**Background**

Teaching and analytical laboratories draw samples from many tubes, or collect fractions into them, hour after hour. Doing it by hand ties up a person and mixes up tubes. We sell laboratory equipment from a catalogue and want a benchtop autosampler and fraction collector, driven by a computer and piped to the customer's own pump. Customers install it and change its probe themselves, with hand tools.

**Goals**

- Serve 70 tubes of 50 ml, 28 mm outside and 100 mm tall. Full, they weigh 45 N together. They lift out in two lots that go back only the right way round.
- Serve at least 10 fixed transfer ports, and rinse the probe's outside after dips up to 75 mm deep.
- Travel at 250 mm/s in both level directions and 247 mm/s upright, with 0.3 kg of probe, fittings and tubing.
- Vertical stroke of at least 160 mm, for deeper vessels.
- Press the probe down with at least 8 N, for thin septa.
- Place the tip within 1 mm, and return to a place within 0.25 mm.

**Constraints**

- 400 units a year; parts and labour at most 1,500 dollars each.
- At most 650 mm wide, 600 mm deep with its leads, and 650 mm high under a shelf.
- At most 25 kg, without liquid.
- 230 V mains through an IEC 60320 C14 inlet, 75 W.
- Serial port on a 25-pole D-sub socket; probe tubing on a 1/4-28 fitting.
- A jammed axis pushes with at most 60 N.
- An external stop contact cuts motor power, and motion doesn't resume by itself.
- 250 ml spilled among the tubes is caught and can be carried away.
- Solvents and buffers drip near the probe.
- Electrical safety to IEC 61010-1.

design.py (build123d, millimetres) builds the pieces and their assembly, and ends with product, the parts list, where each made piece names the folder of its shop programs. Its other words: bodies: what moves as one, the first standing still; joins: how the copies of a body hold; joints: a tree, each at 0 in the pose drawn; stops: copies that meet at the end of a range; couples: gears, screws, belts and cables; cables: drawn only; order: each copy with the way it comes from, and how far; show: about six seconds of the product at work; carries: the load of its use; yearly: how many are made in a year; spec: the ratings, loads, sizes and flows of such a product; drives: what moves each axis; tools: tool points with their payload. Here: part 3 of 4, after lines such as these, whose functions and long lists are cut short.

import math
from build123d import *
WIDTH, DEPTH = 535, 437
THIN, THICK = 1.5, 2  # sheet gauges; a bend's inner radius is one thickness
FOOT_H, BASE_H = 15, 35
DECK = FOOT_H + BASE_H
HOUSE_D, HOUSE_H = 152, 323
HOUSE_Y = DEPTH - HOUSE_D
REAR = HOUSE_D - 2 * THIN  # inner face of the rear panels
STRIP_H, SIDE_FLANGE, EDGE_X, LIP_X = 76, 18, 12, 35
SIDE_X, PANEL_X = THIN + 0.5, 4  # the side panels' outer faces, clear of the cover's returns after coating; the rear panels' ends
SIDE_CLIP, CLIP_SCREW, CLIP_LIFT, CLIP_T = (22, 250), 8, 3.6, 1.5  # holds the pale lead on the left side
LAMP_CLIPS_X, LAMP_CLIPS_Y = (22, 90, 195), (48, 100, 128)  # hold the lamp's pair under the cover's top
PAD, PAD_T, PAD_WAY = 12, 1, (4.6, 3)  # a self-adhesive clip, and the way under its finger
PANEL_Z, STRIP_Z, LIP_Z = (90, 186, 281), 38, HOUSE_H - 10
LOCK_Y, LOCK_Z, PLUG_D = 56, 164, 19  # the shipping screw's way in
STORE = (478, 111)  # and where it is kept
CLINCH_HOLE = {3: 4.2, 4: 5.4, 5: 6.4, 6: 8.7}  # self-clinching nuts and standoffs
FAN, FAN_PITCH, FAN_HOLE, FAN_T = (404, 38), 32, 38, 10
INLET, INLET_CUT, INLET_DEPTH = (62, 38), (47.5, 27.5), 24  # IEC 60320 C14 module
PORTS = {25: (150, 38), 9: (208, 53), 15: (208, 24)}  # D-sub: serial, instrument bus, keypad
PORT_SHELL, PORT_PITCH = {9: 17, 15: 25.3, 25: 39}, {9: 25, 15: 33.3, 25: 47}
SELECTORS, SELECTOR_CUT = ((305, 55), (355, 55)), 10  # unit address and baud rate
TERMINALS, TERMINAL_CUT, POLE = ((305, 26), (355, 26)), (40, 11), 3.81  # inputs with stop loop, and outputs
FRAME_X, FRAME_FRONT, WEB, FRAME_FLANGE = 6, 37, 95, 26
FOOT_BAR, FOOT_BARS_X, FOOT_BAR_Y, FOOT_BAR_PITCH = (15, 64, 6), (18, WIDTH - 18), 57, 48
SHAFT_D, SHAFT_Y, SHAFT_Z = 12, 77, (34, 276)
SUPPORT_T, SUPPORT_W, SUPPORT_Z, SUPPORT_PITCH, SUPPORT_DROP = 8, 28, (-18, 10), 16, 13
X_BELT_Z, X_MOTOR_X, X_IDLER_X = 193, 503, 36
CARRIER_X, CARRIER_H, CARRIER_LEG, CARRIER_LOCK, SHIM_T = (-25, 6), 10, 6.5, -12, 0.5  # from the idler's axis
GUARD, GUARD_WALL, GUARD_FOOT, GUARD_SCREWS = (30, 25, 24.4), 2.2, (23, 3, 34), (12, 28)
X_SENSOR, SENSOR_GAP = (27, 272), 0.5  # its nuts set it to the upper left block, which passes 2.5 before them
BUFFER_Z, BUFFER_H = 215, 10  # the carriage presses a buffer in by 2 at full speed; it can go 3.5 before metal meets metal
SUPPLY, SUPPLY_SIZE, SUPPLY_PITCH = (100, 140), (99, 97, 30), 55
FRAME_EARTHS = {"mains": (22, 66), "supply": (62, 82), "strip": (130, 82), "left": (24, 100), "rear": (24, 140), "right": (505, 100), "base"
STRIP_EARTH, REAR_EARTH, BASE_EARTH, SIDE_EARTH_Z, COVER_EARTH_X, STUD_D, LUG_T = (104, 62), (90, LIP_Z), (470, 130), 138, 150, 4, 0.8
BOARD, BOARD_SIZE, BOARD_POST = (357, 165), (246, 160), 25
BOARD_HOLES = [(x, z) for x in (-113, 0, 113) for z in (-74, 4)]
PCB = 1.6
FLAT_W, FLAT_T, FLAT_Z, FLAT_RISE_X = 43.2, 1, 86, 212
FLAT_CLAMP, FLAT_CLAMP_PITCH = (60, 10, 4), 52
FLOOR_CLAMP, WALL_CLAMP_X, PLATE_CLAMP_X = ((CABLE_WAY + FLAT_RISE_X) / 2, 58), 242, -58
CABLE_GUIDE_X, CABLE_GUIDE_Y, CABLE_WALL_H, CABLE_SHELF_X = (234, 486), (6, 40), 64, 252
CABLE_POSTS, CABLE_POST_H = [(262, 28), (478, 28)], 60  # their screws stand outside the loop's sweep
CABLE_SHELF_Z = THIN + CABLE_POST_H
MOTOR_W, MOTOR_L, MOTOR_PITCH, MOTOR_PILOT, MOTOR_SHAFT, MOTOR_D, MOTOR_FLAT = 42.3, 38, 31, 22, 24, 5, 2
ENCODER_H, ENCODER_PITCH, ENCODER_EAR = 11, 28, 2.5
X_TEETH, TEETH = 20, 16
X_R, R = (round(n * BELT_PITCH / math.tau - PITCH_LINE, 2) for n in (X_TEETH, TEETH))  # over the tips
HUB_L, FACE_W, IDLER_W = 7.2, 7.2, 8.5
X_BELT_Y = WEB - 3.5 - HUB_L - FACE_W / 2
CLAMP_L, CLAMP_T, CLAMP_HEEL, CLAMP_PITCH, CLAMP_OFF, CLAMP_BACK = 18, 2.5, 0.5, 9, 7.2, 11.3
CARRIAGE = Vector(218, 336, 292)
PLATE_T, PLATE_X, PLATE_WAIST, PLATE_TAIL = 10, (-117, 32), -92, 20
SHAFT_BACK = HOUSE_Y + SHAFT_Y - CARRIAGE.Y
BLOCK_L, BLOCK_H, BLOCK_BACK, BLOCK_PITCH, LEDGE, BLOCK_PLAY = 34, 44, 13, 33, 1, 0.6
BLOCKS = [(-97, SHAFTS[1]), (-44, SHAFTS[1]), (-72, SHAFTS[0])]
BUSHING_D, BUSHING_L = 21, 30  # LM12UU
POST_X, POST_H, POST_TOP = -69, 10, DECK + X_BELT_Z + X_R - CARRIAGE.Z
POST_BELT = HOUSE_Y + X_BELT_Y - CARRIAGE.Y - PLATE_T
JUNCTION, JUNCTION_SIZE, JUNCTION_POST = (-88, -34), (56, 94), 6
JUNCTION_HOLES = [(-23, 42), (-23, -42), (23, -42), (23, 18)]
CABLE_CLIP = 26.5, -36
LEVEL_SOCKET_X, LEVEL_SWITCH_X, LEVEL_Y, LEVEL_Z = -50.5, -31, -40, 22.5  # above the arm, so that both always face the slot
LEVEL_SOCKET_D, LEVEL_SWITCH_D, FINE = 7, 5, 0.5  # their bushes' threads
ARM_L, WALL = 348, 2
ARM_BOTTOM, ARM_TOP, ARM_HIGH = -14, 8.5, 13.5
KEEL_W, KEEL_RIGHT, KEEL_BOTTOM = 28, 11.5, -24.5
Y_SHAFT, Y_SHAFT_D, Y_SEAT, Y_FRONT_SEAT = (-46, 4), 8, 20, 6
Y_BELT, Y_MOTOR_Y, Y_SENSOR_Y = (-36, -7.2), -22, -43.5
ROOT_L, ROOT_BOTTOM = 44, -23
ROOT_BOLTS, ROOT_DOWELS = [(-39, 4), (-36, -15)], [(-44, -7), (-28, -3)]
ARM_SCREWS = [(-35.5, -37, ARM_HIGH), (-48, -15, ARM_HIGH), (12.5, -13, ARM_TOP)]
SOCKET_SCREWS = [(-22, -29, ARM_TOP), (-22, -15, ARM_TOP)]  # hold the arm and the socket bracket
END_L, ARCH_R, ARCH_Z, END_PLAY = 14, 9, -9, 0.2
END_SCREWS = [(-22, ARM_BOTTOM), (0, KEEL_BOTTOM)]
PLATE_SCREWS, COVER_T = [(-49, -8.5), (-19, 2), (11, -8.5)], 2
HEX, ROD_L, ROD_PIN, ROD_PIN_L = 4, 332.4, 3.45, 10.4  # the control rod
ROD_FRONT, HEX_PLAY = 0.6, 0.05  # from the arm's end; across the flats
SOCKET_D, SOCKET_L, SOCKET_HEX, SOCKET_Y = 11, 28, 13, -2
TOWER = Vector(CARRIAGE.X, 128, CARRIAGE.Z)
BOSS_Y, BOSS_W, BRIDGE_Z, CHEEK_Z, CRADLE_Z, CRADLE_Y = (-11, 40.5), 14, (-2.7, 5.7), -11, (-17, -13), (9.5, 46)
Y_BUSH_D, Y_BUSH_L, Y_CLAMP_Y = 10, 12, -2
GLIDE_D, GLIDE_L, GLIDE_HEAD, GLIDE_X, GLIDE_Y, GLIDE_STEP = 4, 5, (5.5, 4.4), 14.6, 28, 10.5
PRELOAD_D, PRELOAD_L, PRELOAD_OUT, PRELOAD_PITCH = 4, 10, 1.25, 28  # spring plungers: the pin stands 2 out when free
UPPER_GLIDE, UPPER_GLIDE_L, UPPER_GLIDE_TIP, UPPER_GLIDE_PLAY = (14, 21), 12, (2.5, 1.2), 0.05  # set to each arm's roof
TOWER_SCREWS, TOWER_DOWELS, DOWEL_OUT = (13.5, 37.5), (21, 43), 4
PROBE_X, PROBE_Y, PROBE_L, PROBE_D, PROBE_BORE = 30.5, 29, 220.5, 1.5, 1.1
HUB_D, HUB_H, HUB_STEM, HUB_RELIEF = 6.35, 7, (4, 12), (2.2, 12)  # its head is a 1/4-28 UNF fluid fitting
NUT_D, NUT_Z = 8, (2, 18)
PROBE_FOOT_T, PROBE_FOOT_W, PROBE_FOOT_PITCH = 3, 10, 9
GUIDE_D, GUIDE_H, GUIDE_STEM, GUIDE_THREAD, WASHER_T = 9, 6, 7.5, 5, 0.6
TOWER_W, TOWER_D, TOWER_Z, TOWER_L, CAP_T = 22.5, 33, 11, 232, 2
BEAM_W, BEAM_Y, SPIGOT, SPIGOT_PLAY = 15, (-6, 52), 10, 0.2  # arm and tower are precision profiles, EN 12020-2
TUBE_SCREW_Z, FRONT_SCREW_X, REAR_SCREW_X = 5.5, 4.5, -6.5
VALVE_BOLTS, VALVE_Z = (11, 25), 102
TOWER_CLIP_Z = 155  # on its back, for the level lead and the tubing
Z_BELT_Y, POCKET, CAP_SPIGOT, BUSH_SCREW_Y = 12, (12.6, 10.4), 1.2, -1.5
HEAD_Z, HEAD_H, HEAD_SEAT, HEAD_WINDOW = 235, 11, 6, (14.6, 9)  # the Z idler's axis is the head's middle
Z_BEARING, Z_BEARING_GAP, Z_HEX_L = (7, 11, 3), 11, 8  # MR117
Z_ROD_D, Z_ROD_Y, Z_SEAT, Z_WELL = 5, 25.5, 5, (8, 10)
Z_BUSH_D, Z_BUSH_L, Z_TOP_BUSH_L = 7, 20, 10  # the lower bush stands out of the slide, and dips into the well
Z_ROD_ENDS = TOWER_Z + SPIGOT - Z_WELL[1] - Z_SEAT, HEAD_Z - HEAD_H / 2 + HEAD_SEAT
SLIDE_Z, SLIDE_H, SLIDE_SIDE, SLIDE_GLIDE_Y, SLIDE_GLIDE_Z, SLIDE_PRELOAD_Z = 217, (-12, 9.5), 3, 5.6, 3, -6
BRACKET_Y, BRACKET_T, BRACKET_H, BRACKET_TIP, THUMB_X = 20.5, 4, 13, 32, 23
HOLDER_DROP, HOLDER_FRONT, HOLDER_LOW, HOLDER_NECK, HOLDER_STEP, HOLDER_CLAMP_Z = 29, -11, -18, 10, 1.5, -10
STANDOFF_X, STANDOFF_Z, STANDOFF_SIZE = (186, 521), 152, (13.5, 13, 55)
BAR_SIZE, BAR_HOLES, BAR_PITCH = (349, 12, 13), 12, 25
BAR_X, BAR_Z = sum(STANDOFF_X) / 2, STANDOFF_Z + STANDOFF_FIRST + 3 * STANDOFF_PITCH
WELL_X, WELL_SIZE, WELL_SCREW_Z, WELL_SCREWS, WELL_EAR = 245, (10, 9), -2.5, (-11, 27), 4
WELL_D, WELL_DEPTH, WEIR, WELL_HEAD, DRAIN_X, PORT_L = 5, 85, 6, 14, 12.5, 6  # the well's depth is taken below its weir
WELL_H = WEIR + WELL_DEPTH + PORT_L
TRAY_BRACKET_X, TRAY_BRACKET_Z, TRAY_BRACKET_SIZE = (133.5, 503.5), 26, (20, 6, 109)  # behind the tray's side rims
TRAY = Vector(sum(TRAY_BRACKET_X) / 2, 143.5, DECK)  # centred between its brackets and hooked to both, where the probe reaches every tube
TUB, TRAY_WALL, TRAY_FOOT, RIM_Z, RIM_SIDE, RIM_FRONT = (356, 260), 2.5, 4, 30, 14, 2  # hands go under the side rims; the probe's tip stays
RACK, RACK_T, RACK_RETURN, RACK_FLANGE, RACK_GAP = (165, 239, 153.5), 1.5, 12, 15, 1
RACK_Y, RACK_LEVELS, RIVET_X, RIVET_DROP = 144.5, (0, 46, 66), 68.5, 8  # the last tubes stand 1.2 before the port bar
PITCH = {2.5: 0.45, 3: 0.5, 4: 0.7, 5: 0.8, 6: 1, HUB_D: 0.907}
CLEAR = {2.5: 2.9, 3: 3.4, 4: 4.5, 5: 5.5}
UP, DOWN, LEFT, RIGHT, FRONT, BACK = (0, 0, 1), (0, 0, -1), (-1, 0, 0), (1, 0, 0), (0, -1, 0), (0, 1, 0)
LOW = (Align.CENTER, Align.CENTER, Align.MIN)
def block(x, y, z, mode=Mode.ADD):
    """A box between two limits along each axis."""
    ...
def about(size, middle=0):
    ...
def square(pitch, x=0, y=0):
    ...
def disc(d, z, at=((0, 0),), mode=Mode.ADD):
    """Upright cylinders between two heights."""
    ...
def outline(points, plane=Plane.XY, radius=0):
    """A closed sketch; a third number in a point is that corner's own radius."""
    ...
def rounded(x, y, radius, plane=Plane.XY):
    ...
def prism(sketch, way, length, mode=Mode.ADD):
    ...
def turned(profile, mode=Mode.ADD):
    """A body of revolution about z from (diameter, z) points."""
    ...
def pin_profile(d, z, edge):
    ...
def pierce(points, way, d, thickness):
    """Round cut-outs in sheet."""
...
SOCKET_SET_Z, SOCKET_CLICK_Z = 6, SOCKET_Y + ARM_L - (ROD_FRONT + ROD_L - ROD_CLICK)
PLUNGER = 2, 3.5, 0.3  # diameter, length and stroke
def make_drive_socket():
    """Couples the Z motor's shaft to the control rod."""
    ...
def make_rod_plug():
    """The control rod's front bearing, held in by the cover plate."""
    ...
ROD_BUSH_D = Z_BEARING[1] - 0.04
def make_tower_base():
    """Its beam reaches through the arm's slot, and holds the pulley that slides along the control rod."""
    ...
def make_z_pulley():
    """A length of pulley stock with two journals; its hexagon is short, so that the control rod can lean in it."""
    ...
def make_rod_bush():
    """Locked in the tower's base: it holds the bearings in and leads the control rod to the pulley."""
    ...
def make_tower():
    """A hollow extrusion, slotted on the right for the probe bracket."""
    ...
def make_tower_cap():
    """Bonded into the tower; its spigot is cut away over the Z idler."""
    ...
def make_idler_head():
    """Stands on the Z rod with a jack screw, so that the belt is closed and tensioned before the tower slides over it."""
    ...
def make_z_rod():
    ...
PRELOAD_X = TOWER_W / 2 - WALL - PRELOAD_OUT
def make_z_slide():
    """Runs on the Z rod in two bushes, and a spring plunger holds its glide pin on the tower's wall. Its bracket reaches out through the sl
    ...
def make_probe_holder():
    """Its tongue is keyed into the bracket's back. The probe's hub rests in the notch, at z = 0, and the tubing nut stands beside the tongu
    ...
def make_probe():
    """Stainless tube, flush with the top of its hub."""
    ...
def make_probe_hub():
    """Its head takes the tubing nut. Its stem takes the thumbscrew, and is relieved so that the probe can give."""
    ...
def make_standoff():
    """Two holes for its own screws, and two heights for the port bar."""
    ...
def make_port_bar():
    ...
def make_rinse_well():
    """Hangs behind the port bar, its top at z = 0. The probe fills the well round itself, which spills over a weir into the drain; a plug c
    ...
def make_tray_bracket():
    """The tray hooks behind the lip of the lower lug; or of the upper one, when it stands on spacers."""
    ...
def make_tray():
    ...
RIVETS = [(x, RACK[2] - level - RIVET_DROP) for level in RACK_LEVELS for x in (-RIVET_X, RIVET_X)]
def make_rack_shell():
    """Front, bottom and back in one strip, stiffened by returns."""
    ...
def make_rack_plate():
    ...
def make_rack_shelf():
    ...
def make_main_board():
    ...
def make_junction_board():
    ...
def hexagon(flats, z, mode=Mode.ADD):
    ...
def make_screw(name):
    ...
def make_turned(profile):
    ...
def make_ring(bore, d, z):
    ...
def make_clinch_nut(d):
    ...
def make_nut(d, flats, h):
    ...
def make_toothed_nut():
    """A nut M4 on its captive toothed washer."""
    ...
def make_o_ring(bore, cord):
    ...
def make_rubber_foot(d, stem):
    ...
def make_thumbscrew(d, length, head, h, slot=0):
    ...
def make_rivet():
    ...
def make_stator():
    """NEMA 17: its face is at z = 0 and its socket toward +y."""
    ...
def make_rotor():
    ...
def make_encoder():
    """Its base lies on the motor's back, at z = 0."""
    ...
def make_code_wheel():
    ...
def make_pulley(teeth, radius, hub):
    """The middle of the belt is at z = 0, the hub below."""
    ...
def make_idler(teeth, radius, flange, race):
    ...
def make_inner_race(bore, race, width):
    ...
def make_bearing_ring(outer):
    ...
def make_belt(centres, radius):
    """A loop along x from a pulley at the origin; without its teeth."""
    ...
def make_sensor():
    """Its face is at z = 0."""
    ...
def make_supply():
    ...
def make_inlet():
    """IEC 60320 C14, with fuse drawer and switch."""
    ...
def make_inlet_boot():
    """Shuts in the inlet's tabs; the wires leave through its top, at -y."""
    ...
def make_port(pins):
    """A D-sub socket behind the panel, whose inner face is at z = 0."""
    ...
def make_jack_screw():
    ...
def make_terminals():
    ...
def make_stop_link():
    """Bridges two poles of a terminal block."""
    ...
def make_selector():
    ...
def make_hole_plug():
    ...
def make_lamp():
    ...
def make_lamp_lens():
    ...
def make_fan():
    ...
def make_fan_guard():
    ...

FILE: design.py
def make_ring_lug():
    with BuildPart() as part:
        disc(8, (0, LUG_T))
        block(about(4), (0, -14), (0, LUG_T))
        block(about(4), (-7, -14), (0, 4))
        disc(4.3, (0, LUG_T), mode=Mode.SUBTRACT)
    return part.part


def make_cable_clip():
    """A P-clip whose tab lies on z = 0; the cable runs along y."""
    with BuildPart() as part:
        prism(rounded((-CLIP_SCREW - 4, 1), about(8), 1), UP, CLIP_T)
        prism(rounded(about(2 * CLIP_LIFT), (0, 2 * CLIP_LIFT), 3, at_y(-4)), BACK, 8)
        pierce([(0, -4, CLIP_LIFT)], BACK, 4.5, 8)
        disc(CLEAR[3], (0, CLIP_T), [(-CLIP_SCREW, 0)], Mode.SUBTRACT)
    return part.part


def make_adhesive_clip():
    """Its pad lies on z = 0; the leads run along y, under its finger."""
    inner, under = PAD_WAY[0] / 2, PAD_T + PAD_WAY[1]
    outer, top, tip = inner + PAD_T, under + PAD_T, 1.5 * PAD_T
    with BuildPart() as part:
        prism(rounded(about(PAD), about(PAD), 1.5), UP, PAD_T)
        prism(outline([(-outer, PAD_T), (-inner, PAD_T), (-inner, under), (inner, under), (inner, tip), (outer, tip), (outer, top, 1), (-outer, top, 1)], at_y(-PAD / 4)), BACK, PAD / 2)
    return part.part


def make_flat_clamp():
    """Stands on z = 0; the flat cable runs along y."""
    w, d, h = FLAT_CLAMP
    with BuildPart() as part:
        prism(rounded(about(w), about(d), 1.5), UP, h)
        block(about(FLAT_W + 0.8), about(d), (0, FLAT_T), Mode.SUBTRACT)
        disc(CLEAR[3], (0, h), [(x, 0) for x in about(FLAT_CLAMP_PITCH)], Mode.SUBTRACT)
    return part.part


def make_plunger():
    """Its ball stands out below z = 0."""
    d, length, stroke = PLUNGER
    return make_turned([(0, -stroke), (0.5, 0.07 - stroke), (0.9, 0), (d - 0.4, 0), (d, 0.2), (d, length), (0, length)])


def make_preload_plunger():
    """Its pin stands above z = 0, pressed back as fitted."""
    return make_turned([(0, -PRELOAD_L), (PRELOAD_D, -PRELOAD_L), (PRELOAD_D, 0), (2.8, 0), (2.8, PRELOAD_OUT - 0.7), (1.2, PRELOAD_OUT), (0, PRELOAD_OUT)])


def make_upper_glide():
    """A self-locking set screw whose acetal tip ends at z = 0."""
    d, h = UPPER_GLIDE_TIP
    with BuildPart() as part:
        turned([(0, -h - UPPER_GLIDE_L), (4, -h - UPPER_GLIDE_L), (4, -h - 0.5), (3, -h), (d, -h), (d, -0.3), (d - 0.6, 0), (0, 0)])
        hexagon(2, (-h - UPPER_GLIDE_L, 2 - h - UPPER_GLIDE_L), Mode.SUBTRACT)
    return part.part


def make_port_fitting(barb):
    """A hose nipple or a plug; its thread points up from z = 0."""
    with BuildPart() as part:
        turned([(0, 0), (6, 0), (6, PORT_L), (0, PORT_L)])
        hexagon(7.5, (-3, 0))
        if barb:
            turned([(0, -12), (4.6, -12), (5.8, -8), (5, -8), (5, -3), (0, -3)])
            disc(3.5, (-12, PORT_L), mode=Mode.SUBTRACT)
    return part.part


def make_tubing_nut():
    low, high = NUT_Z
    with BuildPart() as part:
        turned([(HUB_D, low), (NUT_D, low), (NUT_D, high - 0.6), (NUT_D - 1.2, high), (1.6, high), (1.6, HUB_H), (HUB_D, HUB_H)])
        with Locations((0, 0, HUB_H)), PolarLocations(NUT_D / 2, 18):
            Cylinder(0.35, high - HUB_H, align=LOW, mode=Mode.SUBTRACT)
    return part.part


def make_level_socket():
    """Its flange lies on the bracket's face, at z = 0."""
    return make_turned([(0, -9), (3, -9), (3, -7), (LEVEL_SOCKET_D, -7), (LEVEL_SOCKET_D, 0), (9, 0), (9, 1), (8, 1.5), (5, 1.5), (5, -5), (0, -5)])


def make_level_switch():
    """Its body lies against the bracket's back; the bracket's face is at z = 0."""
    with BuildPart() as part:
        block(about(5), about(9), (-THIN - 8, -THIN))
        disc(LEVEL_SWITCH_D, (-THIN, 4))
        disc(2, (4, 10))
    return part.part


# ================================================================ places
def at(x, y, z, way=UP, across=None):
    """A place whose z points the given way."""
    return Plane((x, y, z), across or (BACK if way in (LEFT, RIGHT) else RIGHT), way).location


HOUSE, ARM, MAST = Pos(0, HOUSE_Y, DECK), Pos(CARRIAGE), Pos(TOWER)
SLIDE = MAST * Pos(0, 0, SLIDE_Z)
HOLDER = SLIDE * Pos(PROBE_X, PROBE_Y, -HOLDER_DROP)
NOSE = ARM * Pos(0, -ARM_L, 0)
HEAD = MAST * Pos(0, 0, HEAD_Z)
BAR = HOUSE * Pos(BAR_X, -STANDOFF_SIZE[1], BAR_Z)
WELL = BAR * Pos(WELL_X - BAR_X, 0, WELL_SCREW_Z + WELL_EAR)
RACKS = [Pos(TRAY.X + x, RACK_Y, DECK + TRAY_FOOT + TRAY_WALL) for x in about(RACK[0] + RACK_GAP)]
MOTORS = [HOUSE * at(X_MOTOR_X, WEB + THICK, X_BELT_Z, FRONT, LEFT), ARM * at(Y_BELT[0], Y_MOTOR_Y, ROOT_BOTTOM, UP, FRONT), ARM * at(0, PLATE_T, 0, FRONT)]
X_PULLEY, X_IDLER = (HOUSE * at(x, X_BELT_Y, X_BELT_Z, FRONT, LEFT) for x in (X_MOTOR_X, X_IDLER_X))
Y_PULLEY, Y_IDLER = (ARM * at(Y_BELT[0], y, Y_BELT[1], UP, FRONT) for y in (Y_MOTOR_Y, END_L / 2 - ARM_L))
Z_PULLEY, Z_IDLER = (MAST * at(0, Z_BELT_Y, z, FRONT, UP) for z in (0, HEAD_Z))
SOCKET = ARM * at(0, SOCKET_Y, 0, FRONT)
CLAMPS = [ARM * at(POST_X, PLATE_T + POST_BELT, POST_TOP), MAST * at(Y_BELT[0] + R, Y_CLAMP_Y, Y_BELT[1], RIGHT), SLIDE * at(-R, Z_BELT_Y, 0, LEFT, UP)]
MAIN_BOARD = HOUSE * at(BOARD[0], WEB + BOARD_POST, BOARD[1], BACK, LEFT)
JUNCTION_BOARD = ARM * at(JUNCTION[0], -JUNCTION_POST, JUNCTION[1], FRONT)
CARRIER = HOUSE * Pos(X_IDLER_X, WEB, X_BELT_Z)
SUPPORTS = [HOUSE * Pos(x, SHAFT_Y, z) for x in about(WIDTH - 2 * (FRAME_X + THICK) - SUPPORT_T, WIDTH / 2) for z in SHAFT_Z]
CLIPS = [ARM * at(CABLE_CLIP[0], 0, CABLE_CLIP[1], FRONT), HOUSE * at(SIDE_X, *SIDE_CLIP, LEFT, FRONT), ARM * ARM_CLIP_PLACE]
LAMP_CLIPS = [HOUSE * at(LAMP_CLIPS_X[0], y, HOUSE_H - THIN, DOWN, LEFT) for y in LAMP_CLIPS_Y[:2]] + [HOUSE * at(x, LAMP_CLIPS_Y[2], HOUSE_H - THIN, DOWN, BACK) for x in LAMP_CLIPS_X[1:]]
LEVEL_SOCKET, LEVEL_SWITCH = (ARM * at(x, LEVEL_Y, LEVEL_Z, FRONT) for x in (LEVEL_SOCKET_X, LEVEL_SWITCH_X))
BACKING = ARM * Pos(0, 0, PLATE_CLAMP_Z)
FLAT_CLAMPS = [HOUSE * at(*FLOOR_CLAMP, THIN, UP, BACK), BACKING * at(PLATE_CLAMP_X, -THIN, 0, FRONT, UP), HOUSE * at(WALL_CLAMP_X, CABLE_GUIDE_Y[0] + THIN, FLAT_Z, BACK, UP)]
DRAIN, WELL_FOOT = WELL * Pos(DRAIN_X, WELL_SIZE[1] / 2, -WELL_HEAD), WELL * Pos(0, WELL_SIZE[1] / 2, -WELL_H)
FOOT = MAST * Pos(0, PROBE_Y, CRADLE_Z[0])
OUTSIDE = REAR + THIN
LUG_WAYS = {"mains": DOWN, "supply": DOWN, "strip": DOWN, "left": LEFT, "rear": RIGHT, "right": LEFT, "base": LEFT, "cover": RIGHT}
EARTHS = {name: (HOUSE * at(x, WEB + THICK, z, BACK, LUG_WAYS[name]), THICK, "Frame") for name, (x, z) in FRAME_EARTHS.items()}  # the lug's seat, the sheet under it, its owner
EARTHS |= {host: (HOUSE * seat, sheet, host) for host, seat, sheet in (
    ("Connector strip", at(STRIP_EARTH[0], REAR, STRIP_EARTH[1], FRONT, UP), THIN), ("Rear panel", at(REAR_EARTH[0], REAR, REAR_EARTH[1], FRONT), THIN),
    ("Left side", at(EDGE_X, REAR - THIN, SIDE_EARTH_Z, FRONT), THIN), ("Right side", at(WIDTH - EDGE_X, REAR - THIN, SIDE_EARTH_Z, FRONT), THIN),
    ("Cover", at(COVER_EARTH_X, HOUSE_D - THIN, LIP_Z, FRONT, DOWN), THIN), ("Base", at(*BASE_EARTH, THIN, UP, BACK), THICK + THIN))}
SET_SCREW = at(0, MOTOR_FLAT + 3, 0, BACK)

# Set, lock and jack screws, and all screws that ride on the carriage or hold a motor, an idler, a shaft support or the fan, are fitted with medium thread locker.
SCREWS = {"Floor screw": "ISO7380 M4x10", "Panel screw": "ISO7045 M4x8", "Shaft screw": "ISO7380 M5x12", "Shipping screw": "ISO4762 M5x25", "Motor screw": "ISO4762 M3x10",
          "X motor screw": "ISO4762 M3x6", "Encoder screw": "ISO7045 M2.5x6", "Set screw": "ISO4026 M3x3", "Idler screw": "ISO7380 M5x16", "Board screw": "ISO7045 M3x8",
          "Long pan screw": "ISO7045 M3x12", "Block screw": "ISO4762 M4x12", "Post screw": "ISO4762 M3x12", "Clamp screw": "ISO10642 M3x8", "Root screw": "ISO4762 M5x20",
          "Arm screw": "ISO7380 M4x8", "Button screw": "ISO7380 M3x8", "Tube screw": "ISO7380 M3x6", "Foot screw": "ISO10642 M3x6", "Tower screw": "ISO7380 M3x10",
          "Valve bolt": "ISO4026 M3x10", "Standoff screw": "ISO7045 M4x14", "Bracket screw": "ISO7045 M3x10", "Supply screw": "ISO7045 M3x5", "Fan screw": "ISO7045 M3x16",
          "Lock screw": "ISO4026 M3x5", "Y jack screw": "ISO4026 M6x8", "Z jack screw": "ISO4026 M3x5", "X jack screw": "ISO7380 M4x12", "Carrier screw": "ISO4762 M5x10",
          "Support screw": "ISO7380 M3x8", "Shaft set screw": "ISO4026 M4x8", "Cable screw": "ISO7045 M3x8", "Floor clamp screw": "ISO7045 M3x10",
          "Carriage clamp screw": "ISO7045 M3x10", "Clip screw": "ISO7045 M3x5", "Socket bracket screw": "ISO7380 M4x10", "Shelf screw": "ISO7380 M4x10"}

if __name__ == "__main__":
    screw = {name: make_screw(size) for name, size in SCREWS.items()}
    clinch = {d: make_clinch_nut(d) for d in CLINCH_HOLE}
    stator, rotor, encoder, code_wheel, sensor = make_stator(), make_rotor(), make_encoder(), make_code_wheel(), make_sensor()
    x_shaft, bearing_block, belt_clamp, glide_pin = make_x_shaft(), make_bearing_block(), make_belt_clamp(), make_glide_pin()
    standoff, tray_bracket, rack_shell, rack_plate, rack_shelf, rivet = make_standoff(), make_tray_bracket(), make_rack_shell(), make_rack_plate(), make_rack_shelf(), make_rivet()
    rubber_foot, buffer = make_rubber_foot(5, 8), make_turned([(0, 0), (16, 0), (13.4, -BUFFER_H), (0, -BUFFER_H)])
    board_post, spacer, washer = make_ring(3, CLINCH_HOLE[3], (0, BOARD_POST)), make_ring(3.2, 6, (0, JUNCTION_POST)), make_ring(5.3, 10, (0, 1))
    bushing, y_bush = make_ring(SHAFT_D + 0.04, BUSHING_D, (0, BUSHING_L)), make_ring(Y_SHAFT_D + 0.04, Y_BUSH_D, (0, Y_BUSH_L))
    dowel, y_stop, z_stop = make_turned(pin_profile(3, (0, 16), 0.3)), make_o_ring(Y_SHAFT_D - 0.5, 3), make_o_ring(Z_ROD_D - 0.5, 1.5)
    idler, idler_race = make_idler(TEETH, R, 13, 5), make_inner_race(3, 5, IDLER_W)
    outer_ring, inner_ring = make_bearing_ring(True), make_bearing_ring(False)
    selector, terminals, jack_screw, knob = make_selector(), make_terminals(), make_jack_screw(), make_thumbscrew(4, 20, 11, 6, slot=1.2)
    bolt_cover = make_turned([(3, 0), (4.6, 0), (4.6, 8), (3, 9.5), (0, 9.5), (0, 8), (3, 8)])
    earth_stud, earth_lug = make_turned([(0, 0), (4, 0), (4, 11.5), (3.1, 12), (0, 12)]), make_ring_lug()
    earth_nut, sensor_nut, fan_nut = make_toothed_nut(), make_nut(5, 8, 2.5), make_nut(3, 5.5, 2.4)
    foot_bar, belt_guard, flat_clamp, cable_clip, shaft_support = make_foot_bar(), make_belt_guard(), make_flat_clamp(), make_cable_clip(), make_shaft_support()
    guide_post, shim, adhesive_clip = make_nut(4, 7, CABLE_POST_H), make_ring(5.1, 8, about(SHIM_T)), make_adhesive_clip()
    tower_dowel, preload_plunger = make_turned(pin_profile(3, (0, CRADLE_Z[1] - CRADLE_Z[0] + DOWEL_OUT), 0.3)), make_preload_plunger()

    assembly = Compound(children=[
        Pos(0, 0, DECK) * make_base(),  # Base-1
        *[Pos(x, y, FOOT_H) * rubber_foot for x, y in FEET],  # Rubber foot
        Pos(*LEVELLER, FOOT_H) * make_rubber_foot(6, BASE_H),  # Levelling foot-1
        Pos(*LEVELLER, FOOT_H + THICK) * clinch[6],  # Clinch nut M6-1
        *[Pos(x, y, FOOT_H + THICK) * clinch[5] for x, y in FEET],  # Clinch nut M5
        HOUSE * make_housing_floor(),  # Housing floor-1
        HOUSE * make_frame(),  # Frame-1
        *[HOUSE * Pos(x, FOOT_BAR_Y, THIN + THICK) * foot_bar for x in FOOT_BARS_X],  # Foot bar
        HOUSE * make_cover(),  # Cover-1
        HOUSE * Pos(SIDE_X, 0, 0) * make_left_side(),  # Left side-1
        HOUSE * Pos(WIDTH - SIDE_X, 0, 0) * make_right_side(),  # Right side-1
        HOUSE * Pos(0, REAR, 0) * make_rear_panel(),  # Rear panel-1
        HOUSE * Pos(0, REAR, 0) * make_connector_strip(),  # Connector strip-1
        *[HOUSE * Pos(x, y, 2 * THIN) * clinch[4] for x, y in COVER_BOLTS],  # Clinch nut M4
        *[HOUSE * Pos(x, y, THIN + THICK) * clinch[4] for x, y in WEB_BOLTS],  # Clinch nut M4
        *[HOUSE * at(x, THIN, z, BACK) * clinch[4] for x, z in STANDOFF_SCREWS],  # Clinch nut M4
        *[HOUSE * at(x, REAR - THIN, z, FRONT) * clinch[4] for x, z in sorted(PANEL_SCREWS + STRIP_SCREWS)],  # Clinch nut M4
        *[HOUSE * at(x, REAR, z, FRONT) * clinch[4] for x, z in LIP_SCREWS],  # Clinch nut M4
        *[HOUSE * at(x, THIN, z, BACK) * clinch[3] for x, z in BRACKET_SCREWS],  # Clinch nut M3
        *[HOUSE * at(x, WEB + THICK, z, BACK) * clinch[3] for x, z in GUARD_BOLTS],  # Clinch nut M3
        *[HOUSE * at(x, y, -THICK, DOWN) * clinch[3] for x, y in FLOOR_CLAMP_SCREWS],  # Clinch nut M3
        *[HOUSE * at(x, CABLE_GUIDE_Y[0], z, FRONT) * clinch[3] for x, z in WALL_CLAMP_SCREWS],  # Clinch nut M3
        HOUSE * at(SIDE_X + THIN, *SIDE_CLIP_SCREW, RIGHT) * clinch[3],  # Clinch nut M3-13
        HOUSE * at(STORE[0], REAR, STORE[1], FRONT) * clinch[5],  # Clinch nut M5-4
        *[HOUSE * at(x, y, -THICK, DOWN) * screw["Floor screw"] for x, y in FLOOR_BOLTS],  # Floor screw
        *[HOUSE * at(x, OUTSIDE, z, BACK) * screw["Panel screw"] for x, z in PANEL_SCREWS + STRIP_SCREWS],  # Panel screw
        *[HOUSE * at(x, HOUSE_D, z, BACK) * screw["Panel screw"] for x, z in LIP_SCREWS],  # Panel screw
        HOUSE * at(STORE[0], OUTSIDE, STORE[1], BACK) * screw["Shipping screw"],  # Shipping screw-1
        HOUSE * at(WIDTH - SIDE_X, LOCK_Y, LOCK_Z, RIGHT) * make_hole_plug(),  # Side plug-1
        HOUSE * BEVEL.location * make_lamp(),  # Lamp-1
        HOUSE * BEVEL.location * make_lamp_lens(),  # Lamp lens-1
        *[place * adhesive_clip for place in LAMP_CLIPS],  # Adhesive clip

        HOUSE * at(INLET[0], OUTSIDE, INLET[1], BACK) * make_inlet(),  # Mains inlet-1
        HOUSE * at(INLET[0], OUTSIDE, INLET[1], BACK) * make_inlet_boot(),  # Inlet boot-1
        HOUSE * at(PORTS[25][0], REAR, PORTS[25][1], BACK, LEFT) * make_port(25),  # Serial port-1
        HOUSE * at(PORTS[9][0], REAR, PORTS[9][1], BACK, LEFT) * make_port(9),  # Bus port-1
        HOUSE * at(PORTS[15][0], REAR, PORTS[15][1], BACK, LEFT) * make_port(15),  # Keypad port-1
        *[HOUSE * at(x, OUTSIDE, z, BACK) * jack_screw for x, z in JACK_SCREWS],  # Jack screw
        *[HOUSE * at(x, OUTSIDE, z, BACK) * selector for x, z in SELECTORS],  # Selector
        *[HOUSE * at(x, OUTSIDE, z, BACK) * terminals for x, z in TERMINALS],  # Terminal block
        HOUSE * at(TERMINALS[0][0] + 4 * POLE, OUTSIDE, TERMINALS[0][1], BACK) * make_stop_link(),  # Stop link-1
        HOUSE * at(FAN[0], REAR, FAN[1], BACK) * make_fan(),  # Fan-1
        HOUSE * at(FAN[0], OUTSIDE, FAN[1], BACK) * make_fan_guard(),  # Fan guard-1
        *[HOUSE * at(x, OUTSIDE + 1.2, z, BACK) * screw["Fan screw"] for x, z in square(FAN_PITCH, *FAN)],  # Fan screw
        *[HOUSE * at(x, REAR - FAN_T, z, FRONT) * fan_nut for x, z in square(FAN_PITCH, *FAN)],  # Fan nut
        HOUSE * at(SUPPLY[0], WEB + THICK, SUPPLY[1], BACK, LEFT) * make_supply(),  # Power supply-1
        *[HOUSE * at(x, WEB, SUPPLY[1], FRONT) * screw["Supply screw"] for x in about(SUPPLY_PITCH, SUPPLY[0])],  # Supply screw
        *[seat * Pos(0, 0, -sheet) * earth_stud for seat, sheet, _ in EARTHS.values()],  # Earth stud
        *[seat * earth_lug for seat, *_ in EARTHS.values()],  # Earth lug
        *[seat * Pos(0, 0, LUG_T) * earth_nut for seat, *_ in EARTHS.values()],  # Earth nut
        MAIN_BOARD * make_main_board(),  # Main board-1
        *[HOUSE * at(x, WEB, z, BACK) * board_post for x, z in BOARD_POSTS],  # Board standoff
        *[MAIN_BOARD * Pos(x, y, PCB) * screw["Board screw"] for x, y in BOARD_HOLES],  # Board screw

        *[motor * stator for motor in MOTORS],  # Stator
        *[motor * rotor for motor in MOTORS],  # Rotor
        *[motor * Pos(0, 0, -MOTOR_L) * encoder for motor in MOTORS],  # Encoder
        *[motor * Pos(0, 0, -MOTOR_L) * code_wheel for motor in MOTORS],  # Code wheel
        *[motor * at(x, 0, -MOTOR_L - ENCODER_EAR, DOWN) * screw["Encoder screw"] for motor in MOTORS for x in about(ENCODER_PITCH)],  # Encoder screw
        *[MOTORS[0] * Pos(x, y, THICK) * screw["X motor screw"] for x, y in square(MOTOR_PITCH)],  # X motor screw
        *[motor * Pos(x, y, 6) * screw["Motor screw"] for motor in MOTORS[1:] for x, y in square(MOTOR_PITCH)],  # Motor screw
        X_PULLEY * make_pulley(X_TEETH, X_R, 16),  # X pulley-1
        Y_PULLEY * make_pulley(TEETH, R, 13),  # Y pulley-1
        *[pulley * Pos(0, 0, -(FACE_W + HUB_L) / 2) * SET_SCREW * screw["Set screw"] for pulley in (X_PULLEY, Y_PULLEY)],  # Set screw
        X_IDLER * make_idler(X_TEETH, X_R, 18, 7.5),  # X idler-1
        X_IDLER * make_inner_race(5, 7.5, IDLER_W),  # X idler race-1
        CARRIER * make_idler_carrier(),  # Idler carrier-1
        *[X_IDLER * Pos(0, 0, z) * shim for z in about(IDLER_W + SHIM_T)],  # Idler shim
        X_IDLER * Pos(0, 0, IDLER_W / 2 + SHIM_T) * screw["Idler screw"],  # Idler screw-1
        CARRIER * at(CARRIER_LOCK, THICK, 0, BACK) * washer,  # Washer-1
        CARRIER * at(CARRIER_LOCK, THICK + 1, 0, BACK) * screw["Carrier screw"],  # Carrier screw-1
        HOUSE * at(FRAME_X, X_BELT_Y, X_BELT_Z, LEFT) * screw["X jack screw"],  # X jack screw-1
        X_PULLEY * make_belt(X_MOTOR_X - X_IDLER_X, X_R),  # X belt-1
        *[HOUSE * Pos(x, WEB, X_BELT_Z) * belt_guard for x in GUARDS_X],  # Belt guard
        *[HOUSE * at(SIDE_X + THIN, SHAFT_Y, z, RIGHT) * x_shaft for z in SHAFT_Z],  # X shaft
        *[place * shaft_support for place in SUPPORTS],  # Shaft support
        *[place * at(0, -SUPPORT_W / 2, 0, FRONT) * screw["Shaft set screw"] for place in SUPPORTS],  # Shaft set screw
        *[HOUSE * at(x, y, z, way) * screw["Support screw"] for x, way in ((FRAME_X, LEFT), (WIDTH - FRAME_X, RIGHT)) for y, z in SUPPORT_SCREWS],  # Support screw
        *[HOUSE * at(x, SHAFT_Y, z, way) * screw["Shaft screw"] for x, way in ((SIDE_X, LEFT), (WIDTH - SIDE_X, RIGHT)) for z in SHAFT_Z],  # Shaft screw
        *[HOUSE * at(x, LOCK_Y, BUFFER_Z, way) * buffer for x, way in ((FRAME_X + THICK, LEFT), (WIDTH - FRAME_X - THICK, RIGHT))],  # Buffer
        HOUSE * at(X_SENSOR[0], SHAFT_Y + BLOCK_BACK + SENSOR_GAP, X_SENSOR[1], FRONT) * sensor,  # Home sensor-1

        *[HOUSE * at(X_SENSOR[0], y, X_SENSOR[1], way) * sensor_nut for y, way in ((WEB, FRONT), (WEB + THICK, BACK))],  # Sensor nut

        ARM * make_carriage_plate(),  # Carriage plate-1
        *[ARM * Pos(x, SHAFT_BACK, z) * bearing_block for x, z in BLOCKS],  # Bearing block
        *[ARM * at(x + BLOCK_L / 2, SHAFT_BACK, z, LEFT) * bushing for x, z in BLOCKS],  # Ball bushing
        *[ARM * at(x, 4.5, z, FRONT) * screw["Block screw"] for x, z in BLOCK_SCREWS],  # Block screw
        ARM * Pos(POST_X, PLATE_T, POST_TOP) * make_belt_post(),  # Belt post-1
        *[ARM * at(x, 4, z, FRONT) * screw["Post screw"] for x, z in POST_SCREWS],  # Post screw
        *[clamp * belt_clamp for clamp in CLAMPS],  # Belt clamp
        *[clamp * Pos(x, CLAMP_OFF, CLAMP_HEEL + CLAMP_T) * screw["Clamp screw"] for clamp in CLAMPS for x in about(CLAMP_PITCH)],  # Clamp screw
        JUNCTION_BOARD * make_junction_board(),  # Junction board-1
        *[ARM * at(x, 0, z, FRONT) * spacer for x, z in JUNCTION_POSTS],  # Board spacer
        *[JUNCTION_BOARD * Pos(x, y, PCB) * screw["Long pan screw"] for x, y in JUNCTION_HOLES],  # Long pan screw
        *[place * cable_clip for place in CLIPS],  # Cable clip
        *[place * flat_clamp for place in FLAT_CLAMPS],  # Flat cable clamp
        *[FLAT_CLAMPS[0] * Pos(x, 0, FLAT_CLAMP[2]) * screw["Floor clamp screw"] for x in about(FLAT_CLAMP_PITCH)],  # Floor clamp screw
        BACKING * make_cable_backing(),  # Cable backing-1
        *[BACKING * at(x, -THIN, z, FRONT) * screw["Cable screw"] for x, z in BACKING_SCREWS],  # Cable screw
        *[FLAT_CLAMPS[1] * Pos(x, 0, FLAT_CLAMP[2]) * screw["Carriage clamp screw"] for x in about(FLAT_CLAMP_PITCH)],  # Carriage clamp screw
        *[FLAT_CLAMPS[2] * Pos(x, 0, FLAT_CLAMP[2]) * screw["Cable screw"] for x in about(FLAT_CLAMP_PITCH)],  # Cable screw
        *[place * Pos(-CLIP_SCREW, 0, CLIP_T) * screw["Cable screw"] for place in CLIPS[:2]],  # Cable screw
        CLIPS[2] * Pos(-CLIP_SCREW, 0, CLIP_T) * screw["Clip screw"],  # Clip screw-1
        HOUSE * make_cable_guide(),  # Cable guide-1
        *[HOUSE * Pos(x, y, THIN) * guide_post for x, y in CABLE_POSTS],  # Guide standoff
        *[HOUSE * Pos(x, y, CABLE_SHELF_Z + THIN) * screw["Shelf screw"] for x, y in CABLE_POSTS],  # Shelf screw
        ARM * make_arm_root(),  # Arm root-1
        *[ARM * at(x, -6.5, z, BACK) * dowel for x, z in ROOT_DOWELS],  # Dowel
        *[ARM * at(x, PLATE_T, z, BACK) * screw["Root screw"] for x, z in ROOT_BOLTS],  # Root screw
        ARM * make_arm(),  # Arm-1
        *[ARM * Pos(p) * screw["Arm screw"] for p in ARM_SCREWS],  # Arm screw
        ARM * make_socket_bracket(),  # Socket bracket-1
        *[ARM * Pos(x, y, z + THIN) * screw["Socket bracket screw"] for x, y, z in SOCKET_SCREWS],  # Socket bracket screw
        LEVEL_SOCKET * make_level_socket(),  # Level socket-1
        LEVEL_SOCKET * at(0, 0, -THIN, DOWN) * make_nut(LEVEL_SOCKET_D, 9, 2),  # Socket nut-1
        LEVEL_SWITCH * make_level_switch(),  # Level switch-1
        LEVEL_SWITCH * sensor_nut,  # Switch nut-1
        ARM * at(Y_SHAFT[0], Y_SEAT - ROOT_L, Y_SHAFT[1], FRONT) * make_y_shaft(),  # Y shaft-1
        *[ARM * at(Y_SHAFT[0], y, Y_SHAFT[1], FRONT) * y_stop for y in (-ROOT_L - 1.5, END_L + 1.5 - ARM_L)],  # Y stop
        NOSE * make_end_block(),  # End block-1
        NOSE * at(Y_SHAFT[0], 0, Y_SHAFT[1], FRONT) * screw["Y jack screw"],  # Y jack screw-1
        *[NOSE * at(x, END_L / 2, z, DOWN) * screw["Button screw"] for x, z in END_SCREWS],  # Button screw
        Y_IDLER * Pos(0, 0, -IDLER_W / 2) * make_turned(pin_profile(3, (0, 20), 0.3)),  # Idler pin-1
        *[place * idler for place in (Y_IDLER, Z_IDLER)],  # Idler
        *[place * idler_race for place in (Y_IDLER, Z_IDLER)],  # Idler race
        Y_PULLEY * make_belt(ARM_L - END_L / 2 + Y_MOTOR_Y, R),  # Y belt-1
        ARM * Pos(0, Y_SENSOR_Y, CRADLE_Z[0] - SENSOR_GAP) * sensor,  # Home sensor-2
        *[ARM * at(0, Y_SENSOR_Y, z, way) * sensor_nut for z, way in ((KEEL_BOTTOM + WALL, UP), (KEEL_BOTTOM, DOWN))],  # Sensor nut
        NOSE * make_cover_plate(),  # Cover plate-1
        *[NOSE * at(x, -COVER_T, z, FRONT) * screw["Button screw"] for x, z in PLATE_SCREWS],  # Button screw
        *[HOUSE * at(x, WEB - GUARD_FOOT[1], z, FRONT) * screw["Button screw"] for x, z in GUARD_BOLTS],  # Button screw
        NOSE * at(0, 0.1, 0, BACK) * make_rod_plug(),  # Rod plug-1
        NOSE * at(0, ROD_FRONT, 0, BACK) * make_control_rod(),  # Control rod-1
        SOCKET * make_drive_socket(),  # Drive socket-1
        SOCKET * Pos(0, 0, SOCKET_SET_Z) * SET_SCREW * screw["Set screw"],  # Set screw-3
        SOCKET * at(0, (HEX + HEX_PLAY) / 2, SOCKET_CLICK_Z, BACK) * make_plunger(),  # Ball plunger-1

        MAST * make_slider(),  # Slider-1
        *[MAST * at(Y_SHAFT[0], y, Y_SHAFT[1], way) * y_bush for y, way in zip(BOSS_Y, (BACK, FRONT))],  # Y bush
        MAST * at(GLIDE_X, GLIDE_Y, GLIDE_Z, DOWN) * glide_pin,  # Glide pin-1
        MAST * Pos(*UPPER_GLIDE, ARM_TOP - WALL - UPPER_GLIDE_PLAY) * make_upper_glide(),  # Upper glide-1
        *[MAST * Pos(GLIDE_X, y, PRELOAD_Z) * preload_plunger for y in about(PRELOAD_PITCH, GLIDE_Y)],  # Preload plunger
        *[MAST * Pos(0, y, CRADLE_Z[0]) * tower_dowel for y in TOWER_DOWELS],  # Tower dowel
        FOOT * make_probe_foot(),  # Probe foot-1
        *[FOOT * at(x, 0, -PROBE_FOOT_T, DOWN) * screw["Foot screw"] for x in about(PROBE_FOOT_PITCH)],  # Foot screw
        FOOT * Pos(PROBE_X, 0, -PROBE_FOOT_T - WASHER_T) * make_ring(5.3, 10, (0, WASHER_T)),  # Lock washer-1
        FOOT * Pos(PROBE_X, 0, -PROBE_FOOT_T - WASHER_T) * make_probe_guide(),  # Probe guide-1
        MAST * make_tower_base(),  # Tower base-1
        *[MAST * at(0, y, CRADLE_Z[0], DOWN) * screw["Tower screw"] for y in TOWER_SCREWS],  # Tower screw
        Z_PULLEY * Rot(0, 0, 90) * make_z_pulley(),  # Z pulley-1
        *[Z_PULLEY * Pos(0, 0, z) * outer_ring for z in about(Z_BEARING_GAP + Z_BEARING[2])],  # Bearing outer ring
        *[Z_PULLEY * Pos(0, 0, z) * inner_ring for z in about(Z_BEARING_GAP + Z_BEARING[2])],  # Bearing inner ring
        MAST * at(0, BEAM_Y[0], 0, BACK) * make_rod_bush(),  # Rod bush-1
        MAST * at(0, BUSH_SCREW_Y, -ROD_BUSH_D / 2 - 5, DOWN) * screw["Lock screw"],  # Lock screw-1
        Z_PULLEY * make_belt(HEAD_Z, R),  # Z belt-1
        MAST * Pos(0, Z_ROD_Y, Z_ROD_ENDS[0]) * make_z_rod(),  # Z rod-1
        *[MAST * Pos(0, Z_ROD_Y, z) * z_stop for z in (Z_ROD_ENDS[0] + Z_SEAT + 0.75, HEAD_Z - HEAD_H / 2 - 0.75)],  # Z stop
        MAST * Pos(0, 0, TOWER_Z) * make_tower(),  # Tower-1
        MAST * Pos(0, 0, TOWER_Z + TOWER_L) * make_tower_cap(),  # Tower cap-1
        HEAD * make_idler_head(),  # Idler head-1
        HEAD * at(0, WALL + 1, 0, BACK) * dowel,  # Dowel-3
        HEAD * Pos(0, Z_ROD_Y, HEAD_H / 2) * screw["Z jack screw"],  # Z jack screw-1
        MAST * at(FRONT_SCREW_X, 0, TOWER_Z + TUBE_SCREW_Z, FRONT) * screw["Tube screw"],  # Tube screw-1
        *[MAST * at(REAR_SCREW_X, TOWER_D, z, BACK) * screw["Tube screw"] for z in (TOWER_Z + TUBE_SCREW_Z, HEAD_Z)],  # Tube screw
        *[MAST * at(-TOWER_W / 2 - 8, y, TOWER_Z + VALVE_Z, LEFT) * screw["Valve bolt"] for y in VALVE_BOLTS],  # Valve bolt
        *[MAST * at(-TOWER_W / 2, y, TOWER_Z + VALVE_Z, LEFT) * bolt_cover for y in VALVE_BOLTS],  # Bolt cover
        MAST * at(0, TOWER_D, TOWER_Z + TOWER_CLIP_Z, BACK) * adhesive_clip,  # Adhesive clip-5
        SLIDE * make_z_slide(),  # Z slide-1
        SLIDE * Pos(0, Z_ROD_Y, SLIDE_H[0] - Z_WELL[1]) * make_ring(Z_ROD_D + 0.04, Z_BUSH_D, (0, Z_BUSH_L)),  # Z bush-1
        SLIDE * Pos(0, Z_ROD_Y, SLIDE_H[1] - Z_TOP_BUSH_L) * make_ring(Z_ROD_D + 0.04, Z_BUSH_D, (0, Z_TOP_BUSH_L)),  # Z top bush-1
        SLIDE * at(-R, SLIDE_GLIDE_Y, SLIDE_GLIDE_Z, LEFT) * glide_pin,  # Glide pin-2
        SLIDE * at(PRELOAD_X, SLIDE_GLIDE_Y, SLIDE_PRELOAD_Z, RIGHT) * preload_plunger,  # Preload plunger-3
        HOLDER * make_probe_holder(),  # Probe holder-1
        SLIDE * at(THUMB_X, BRACKET_Y, 0, FRONT) * make_thumbscrew(3, 10, 13, 5),  # Holder thumbscrew-1
        HOLDER * at(0, -HUB_STEM[0] / 2 - 10, HOLDER_CLAMP_Z, FRONT) * make_thumbscrew(3, 10, 11, 4.5),  # Probe thumbscrew-1
        HOLDER * Pos(0, 0, HUB_H) * make_probe(),  # Probe-1
        HOLDER * make_probe_hub(),  # Probe hub-1
        HOLDER * make_tubing_nut(),  # Tubing nut-1

        *[HOUSE * Pos(x, 0, STANDOFF_Z) * standoff for x in STANDOFF_X],  # Standoff
        *[HOUSE * at(x, 3 - STANDOFF_SIZE[1], z, FRONT) * screw["Standoff screw"] for x, z in STANDOFF_SCREWS],  # Standoff screw
        BAR * make_port_bar(),  # Port bar-1
        *[BAR * at(x - BAR_X, -BAR_SIZE[1], 0, FRONT) * knob for x in STANDOFF_X],  # Knurled screw
        WELL * make_rinse_well(),  # Rinse well-1
        DRAIN * make_port_fitting(barb=True),  # Drain nipple-1
        WELL_FOOT * make_port_fitting(barb=False),  # Well plug-1
        *[WELL * at(x, WELL_EAR, -WELL_EAR, BACK) * screw["Bracket screw"] for x in WELL_SCREWS],  # Bracket screw
        *[HOUSE * Pos(x, 0, TRAY_BRACKET_Z) * tray_bracket for x in TRAY_BRACKET_X],  # Tray bracket
        *[HOUSE * at(x, -TRAY_BRACKET_SIZE[1], z, FRONT) * screw["Bracket screw"] for x, z in BRACKET_SCREWS],  # Bracket screw
        Pos(TRAY) * make_tray(),  # Tray-1
        *[rack * rack_shell for rack in RACKS],  # Rack shell
        *[rack * Pos(0, 0, RACK[2] - level) * rack_plate for rack in RACKS for level in RACK_LEVELS[:2]],  # Rack plate
        *[rack * Pos(0, 0, RACK[2] - RACK_LEVELS[2]) * rack_shelf for rack in RACKS],  # Rack shelf
        *[rack * at(x, way[1] * RACK[1] / 2, z, way) * rivet for rack in RACKS for way in (FRONT, BACK) for x, z in RIVETS],  # Rivet
    ])


# ================================================================ the product
def n(name, *numbers):
    """Copies by number."""
    return [f"{name}-{k}" for k in numbers or (1,)]


def span(name, first, last):
    return n(name, *range(first, last + 1))


def ones(*names):
    return [f"{name}-1" for name in names]


def point(place, *xyz):
    return [round(v, 2) for v in (place * Pos(*xyz or (0, 0, 0))).position]


def thread(male, d, start, end, pitch=None):
    return {"male": male, "d": d, "pitch": pitch or PITCH[d], "from": list(start), "to": list(end)}


def bought(name, finish, grams, material=None, *threads):
    return {"bought": name, "finish": finish, "grams": grams, **({"material": material} if material else {}), **({"threads": list(threads)} if threads else {})}


def put(copies, way, travel=40):
    return {"put": [copies] if isinstance(copies, str) else copies, "from": list(way), "travel": travel}


def group(name, first, *steps):
    return {"group": name, "steps": [{"put": [first] if isinstance(first, str) else first}, *steps]}


def threaded(copy):
    return {"put": [copy], "in_place": "threaded"}


IVORY, BLACK, BLACK_PLASTIC, WHITE_PLASTIC = "#e4e6e0 paint", "#17181c anodised", "#141418 plastic", "#f0efe4 plastic"
STEEL, ALUMINIUM, ACETAL, SHAFT_STEEL = "steel DC01", "aluminium 6061-T6", "acetal (POM)", "hardened shaft steel"
MADE = [
    (STEEL, IVORY, ["Base", "Housing floor", "Cover", "Left side", "Right side", "Rear panel", "Connector strip"]),
    (STEEL, "blackened steel", ["Frame", "Socket bracket"]),
    ("mild steel S235", "blackened steel", ["Foot bar"]),
    (SHAFT_STEEL, "steel", ["X shaft"]),
    ("stainless steel 420", "stainless steel", ["Y shaft", "Z rod"]),  # over the open tubes; the stock is X46Cr13 shafting, bought hardened and ground
    (ALUMINIUM, BLACK, ["Carriage plate", "Bearing block", "Belt post", "Belt clamp", "Arm root", "End block", "Cover plate", "Slider", "Tower base", "Tower cap", "Z slide",
                        "Idler head", "Standoff", "Port bar", "Tray bracket", "Shaft support", "Idler carrier", "Z pulley"]),
    ("aluminium 6063-T6", BLACK, ["Arm", "Tower"]),
    ("aluminium 5052-H32", "aluminium", ["Rack shell", "Rack plate", "Rack shelf", "Cable guide", "Cable backing"]),
    ("stainless steel 303", "stainless steel", ["Control rod", "Drive socket", "Probe hub"]),
    ("stainless steel 304", "stainless steel", ["Probe foot"]),
    ("stainless steel 316", "stainless steel", ["Probe"]),
    (ACETAL, WHITE_PLASTIC, ["Glide pin", "Rod plug", "Probe holder"]),
    (ACETAL, BLACK_PLASTIC, ["Rod bush", "Probe guide", "Rinse well"]),
    ("PP", BLACK_PLASTIC, ["Tray"]),
    ("PA12", BLACK_PLASTIC, ["Belt guard"]),
    ("FR4", "#0f2a1a plastic", ["Main board"]),
    ("FR4", BLACK_PLASTIC, ["Junction board"]),
]
pieces = {name: {"folder": name.lower().replace(" ", "_"), "material": material, "finish": finish} for material, finish, names in MADE for name in names}
pieces["Probe guide"]["threads"] = [thread(True, GUIDE_THREAD, (0, 0, 0), (0, 0, GUIDE_STEM))]
pieces["Probe foot"]["threads"] = [thread(False, GUIDE_THREAD, (PROBE_X, 0, -PROBE_FOOT_T), (PROBE_X, 0, 0))]
pieces["Probe hub"]["threads"] = [thread(True, HUB_D, (0, 0, 1), (0, 0, HUB_H))]
pieces |= {name: {"bought": size, "finish": "stainless steel"} for name, size in SCREWS.items()}
pieces |= {f"Clinch nut M{d}": {"bought": f"CLINCH M{d}"} for d in CLINCH_HOLE}
pieces |= {name: {"bought": size} for name, size in {
    "Board standoff": f"STANDOFF M3x{BOARD_POST}", "Earth stud": "STUD M4x12", "Tower dowel": "ISO2338 3x8", "Sensor nut": "ISO4035 M5x0.5", "Switch nut": "ISO4035 M5x0.5", "Washer": "ISO7089 M5", "Dowel": "ISO2338 3x16",
    "Fan nut": "ISO4032 M3", "Y stop": f"ORING {Y_SHAFT_D - 0.5}x3", "Z stop": f"ORING {Z_ROD_D - 0.5}x1.5", "Buffer": f"FOOT 16x{BUFFER_H}", "Lock washer": "DIN137 M5"}.items()}
STEPPER, ENCODER = "stepper motor NEMA 17, 1.8 deg, 0.40 N m, 1.2 A, two shaft ends", "optical encoder kit, 400 lines, 5 V"
IDLERS, BEARING, LAMP = "idler pulley GT2 {} teeth on ball bearings, bore {}", "ball bearing MR117ZZ 7x11x3", "snap-in LED indicator, yellow, 24 V 10 mA"
pieces |= {
    "Rivet": {"bought": "RIVET 3x3", "finish": "aluminium", "material": "aluminium 5052-H32"},
    "Rubber foot": bought("rubber foot 28 x 15 with stud M5", "#55595c rubber", 14, "rubber", thread(True, 5, (0, 0, 0), (0, 0, 8))),
    "Levelling foot": bought("levelling foot 28 x 15 with socket stem M6 x 35", "#6a6e70 rubber", 20, "rubber", thread(True, 6, (0, 0, 0), (0, 0, BASE_H))),
    "Side plug": bought("snap-in hole plug 19", "#e4e6e0 plastic", 1, "PA6"),
    "Lamp": bought(LAMP, BLACK_PLASTIC, 1, "PA6"),
    "Lamp lens": bought(LAMP, "#e6e6a0 plastic", 0.1, "PC"),
    "Mains inlet": bought("snap-in mains inlet IEC C14 with switch and two fuses T2A, 250 V", BLACK_PLASTIC, 35, "PA6 V0"),
    "Inlet boot": bought("push-on insulating boot for an inlet module", BLACK_PLASTIC, 10, "PVC"),
    **{name: bought(f"D-sub socket, {pins} poles", "zinc steel", pins / 2 + 4, None, *[thread(False, 3, (x, 0, 0), (x, 0, -3)) for x in about(PORT_PITCH[pins])])
       for name, pins in (("Serial port", 25), ("Bus port", 9), ("Keypad port", 15))},
    "Jack screw": bought("D-sub jack screw M3 x 5", "nickel", 1, None, thread(True, 3, (0, 0, 0), (0, 0, -5))),
    "Selector": bought("snap-in rotary code switch, 10 positions", "#3a6fb0 plastic", 3, "PA6"),
    "Terminal block": bought("snap-in feed-through terminal block, 10 poles, 8 A", "#2f8f4a plastic", 12, "PA6 V0"),
    "Stop link": bought("insertion bridge for terminal blocks, 2 poles", "#b02a20 plastic", 0.5),
    "Fan": bought("fan 40 x 10, 24 V 1 W", BLACK_PLASTIC, 15, "PBT-GF30"),
    "Fan guard": bought("wire fan guard 40", "chrome", 4),
    "Power supply": bought("closed power supply with finger-safe terminals, 100 to 240 V in, 24 V 75 W out", "#3a3c40 paint", 300, None, *[thread(False, 3, (x, 0, 0), (x, 0, 5)) for x in about(SUPPLY_PITCH)]),
    "Earth lug": bought("crimp ring terminal M4", "tin", 1, "copper"),
    "Earth nut": bought("nut M4 with captive toothed lock washer", "zinc steel", 1, None, thread(False, 4, (0, 0, 0), (0, 0, 4))),
    "Stator": bought(STEPPER, "#202226 paint", 215, None, *[thread(False, 3, (x, y, 0), (x, y, -6)) for x, y in square(MOTOR_PITCH)],
                     *[thread(False, 2.5, (x, 0, -MOTOR_L), (x, 0, 5 - MOTOR_L)) for x in about(ENCODER_PITCH)]),
    "Rotor": bought(STEPPER, "steel", 70),
    "Encoder": bought(ENCODER, BLACK_PLASTIC, 8, "PC"),
    "Code wheel": bought(ENCODER, "aluminium", 2, ALUMINIUM),
    **{name: bought(f"timing pulley GT2 {teeth} teeth, bore 5", "aluminium", grams, ALUMINIUM, thread(False, 3, (0, MOTOR_D / 2, -(FACE_W + HUB_L) / 2), (0, 6.5, -(FACE_W + HUB_L) / 2)))
       for name, teeth, grams in (("X pulley", X_TEETH, 6), ("Y pulley", TEETH, 4))},
    "X idler": bought(IDLERS.format(X_TEETH, 5), "aluminium", 3),
    "X idler race": bought(IDLERS.format(X_TEETH, 5), "steel", 2),
    "Idler": bought(IDLERS.format(TEETH, 3), "aluminium", 2),
    "Idler race": bought(IDLERS.format(TEETH, 3), "steel", 1),
    "Idler pin": bought("hardened dowel pin ISO 8734, 3 x 20", "steel", 1.1, "bearing steel 100Cr6"),
    "Idler shim": bought("shim 5 x 8 x 0.5", "steel", 0.1),
    **{f"{axis} belt": bought("timing belt GT2, 6 wide, glass cord, cut to length", "black rubber", grams, "rubber") for axis, grams in (("X", 8), ("Y", 6), ("Z", 4))},
    "Home sensor": bought("inductive proximity sensor M5 x 0.5, 1 mm on all metals, 24 V NPN", "stainless steel", 3, None, thread(True, 5, (0, 0, 0), (0, 0, -22), 0.5)),
    "Ball bushing": bought("linear ball bushing LM12UU 12x21x30", "steel", 42),
    "Y bush": bought("plain bush 8 x 10 x 12, sintered bronze", "bronze", 2, "sintered bronze"),
    "Z bush": bought("plain bush 5 x 7 x 20, sintered bronze", "bronze", 2.5, "sintered bronze"),
    "Z top bush": bought("plain bush 5 x 7 x 10, sintered bronze", "bronze", 1.3, "sintered bronze"),
    "Preload plunger": bought("spring plunger with acetal pin, smooth, 4 x 10, 3 to 6 N over 2 mm", "stainless steel", 0.6),
    "Upper glide": bought(f"set screw M4 x {UPPER_GLIDE_L} with acetal tip, self-locking by a nylon patch", "stainless steel", 0.9, None, thread(True, 4, (0, 0, -UPPER_GLIDE_TIP[1]), (0, 0, -UPPER_GLIDE_TIP[1] - UPPER_GLIDE_L))),
    "Guide standoff": bought(f"hexagon spacer M4 x {CABLE_POST_H}, tapped at both ends", "zinc steel", 14, None, *[thread(False, 4, (0, 0, a), (0, 0, b)) for a, b in ((0, 10), (CABLE_POST_H, CABLE_POST_H - 10))]),
    "Tubing nut": bought("knurled tubing nut 1/4-28 with ferrule, for tubing of 1.6", BLACK_PLASTIC, 0.8, ACETAL, thread(False, HUB_D, (0, 0, NUT_Z[0]), (0, 0, HUB_H))),
    "Board spacer": bought("spacer 3.2 x 6 x 6", WHITE_PLASTIC, 0.2, "PA6"),
    "Cable clip": bought("screw-on P-clip for cable of 4.5", BLACK_PLASTIC, 0.4, "PA6"),
    "Adhesive clip": bought("self-adhesive cable clip 12 x 12", BLACK_PLASTIC, 0.3, "PA6"),
    "Flat cable clamp": bought("screw-on flat cable clamp, 34 cores", BLACK_PLASTIC, 2.2, "PA6"),

    "Drain nipple": bought("hose nipple M6 with sealing face, for tubing of bore 5", WHITE_PLASTIC, 0.4, "PP", thread(True, 6, (0, 0, 0), (0, 0, PORT_L))),
    "Well plug": bought("blanking plug M6 with sealing face", BLACK_PLASTIC, 0.3, "PP", thread(True, 6, (0, 0, 0), (0, 0, PORT_L))),
    "Level socket": bought("latching coaxial panel socket, series 00, M7 x 0.5", "nickel", 2, None, thread(True, LEVEL_SOCKET_D, (0, 0, 0), (0, 0, -7), FINE)),
    "Socket nut": bought("panel nut M7 x 0.5", "nickel", 0.5, None, thread(False, LEVEL_SOCKET_D, (0, 0, 0), (0, 0, 2), FINE)),
    "Level switch": bought("miniature toggle switch for panels, bush M5 x 0.5", "nickel", 2, None, thread(True, LEVEL_SWITCH_D, (0, 0, -THIN), (0, 0, 4), FINE)),
    "Ball plunger": bought("spring ball plunger, smooth, 2 x 3.5", "stainless steel", 0.1),
    "Bearing outer ring": bought(BEARING, "steel", 0.5),
    "Bearing inner ring": bought(BEARING, "steel", 0.3),
    "Bolt cover": bought("vinyl thread cap M3", "black rubber", 0.1, "rubber"),
    "Holder thumbscrew": bought("thumbscrew M3 x 10, plastic head 13", "#dfe2e2 plastic", 1.3, None, thread(True, 3, (0, 0, 0), (0, 0, -10))),
    "Probe thumbscrew": bought("thumbscrew M3 x 10, plastic head 11", "#dfe2e2 plastic", 1.1, None, thread(True, 3, (0, 0, 0), (0, 0, -10))),
    "Knurled screw": bought("thumbscrew M4 x 20, plastic head 11", BLACK_PLASTIC, 3, None, thread(True, 4, (0, 0, 0), (0, 0, -20))),
}


def motor_copies(k):
    return n("Stator", k) + n("Encoder", k) + n("Encoder screw", 2 * k - 1, 2 * k)
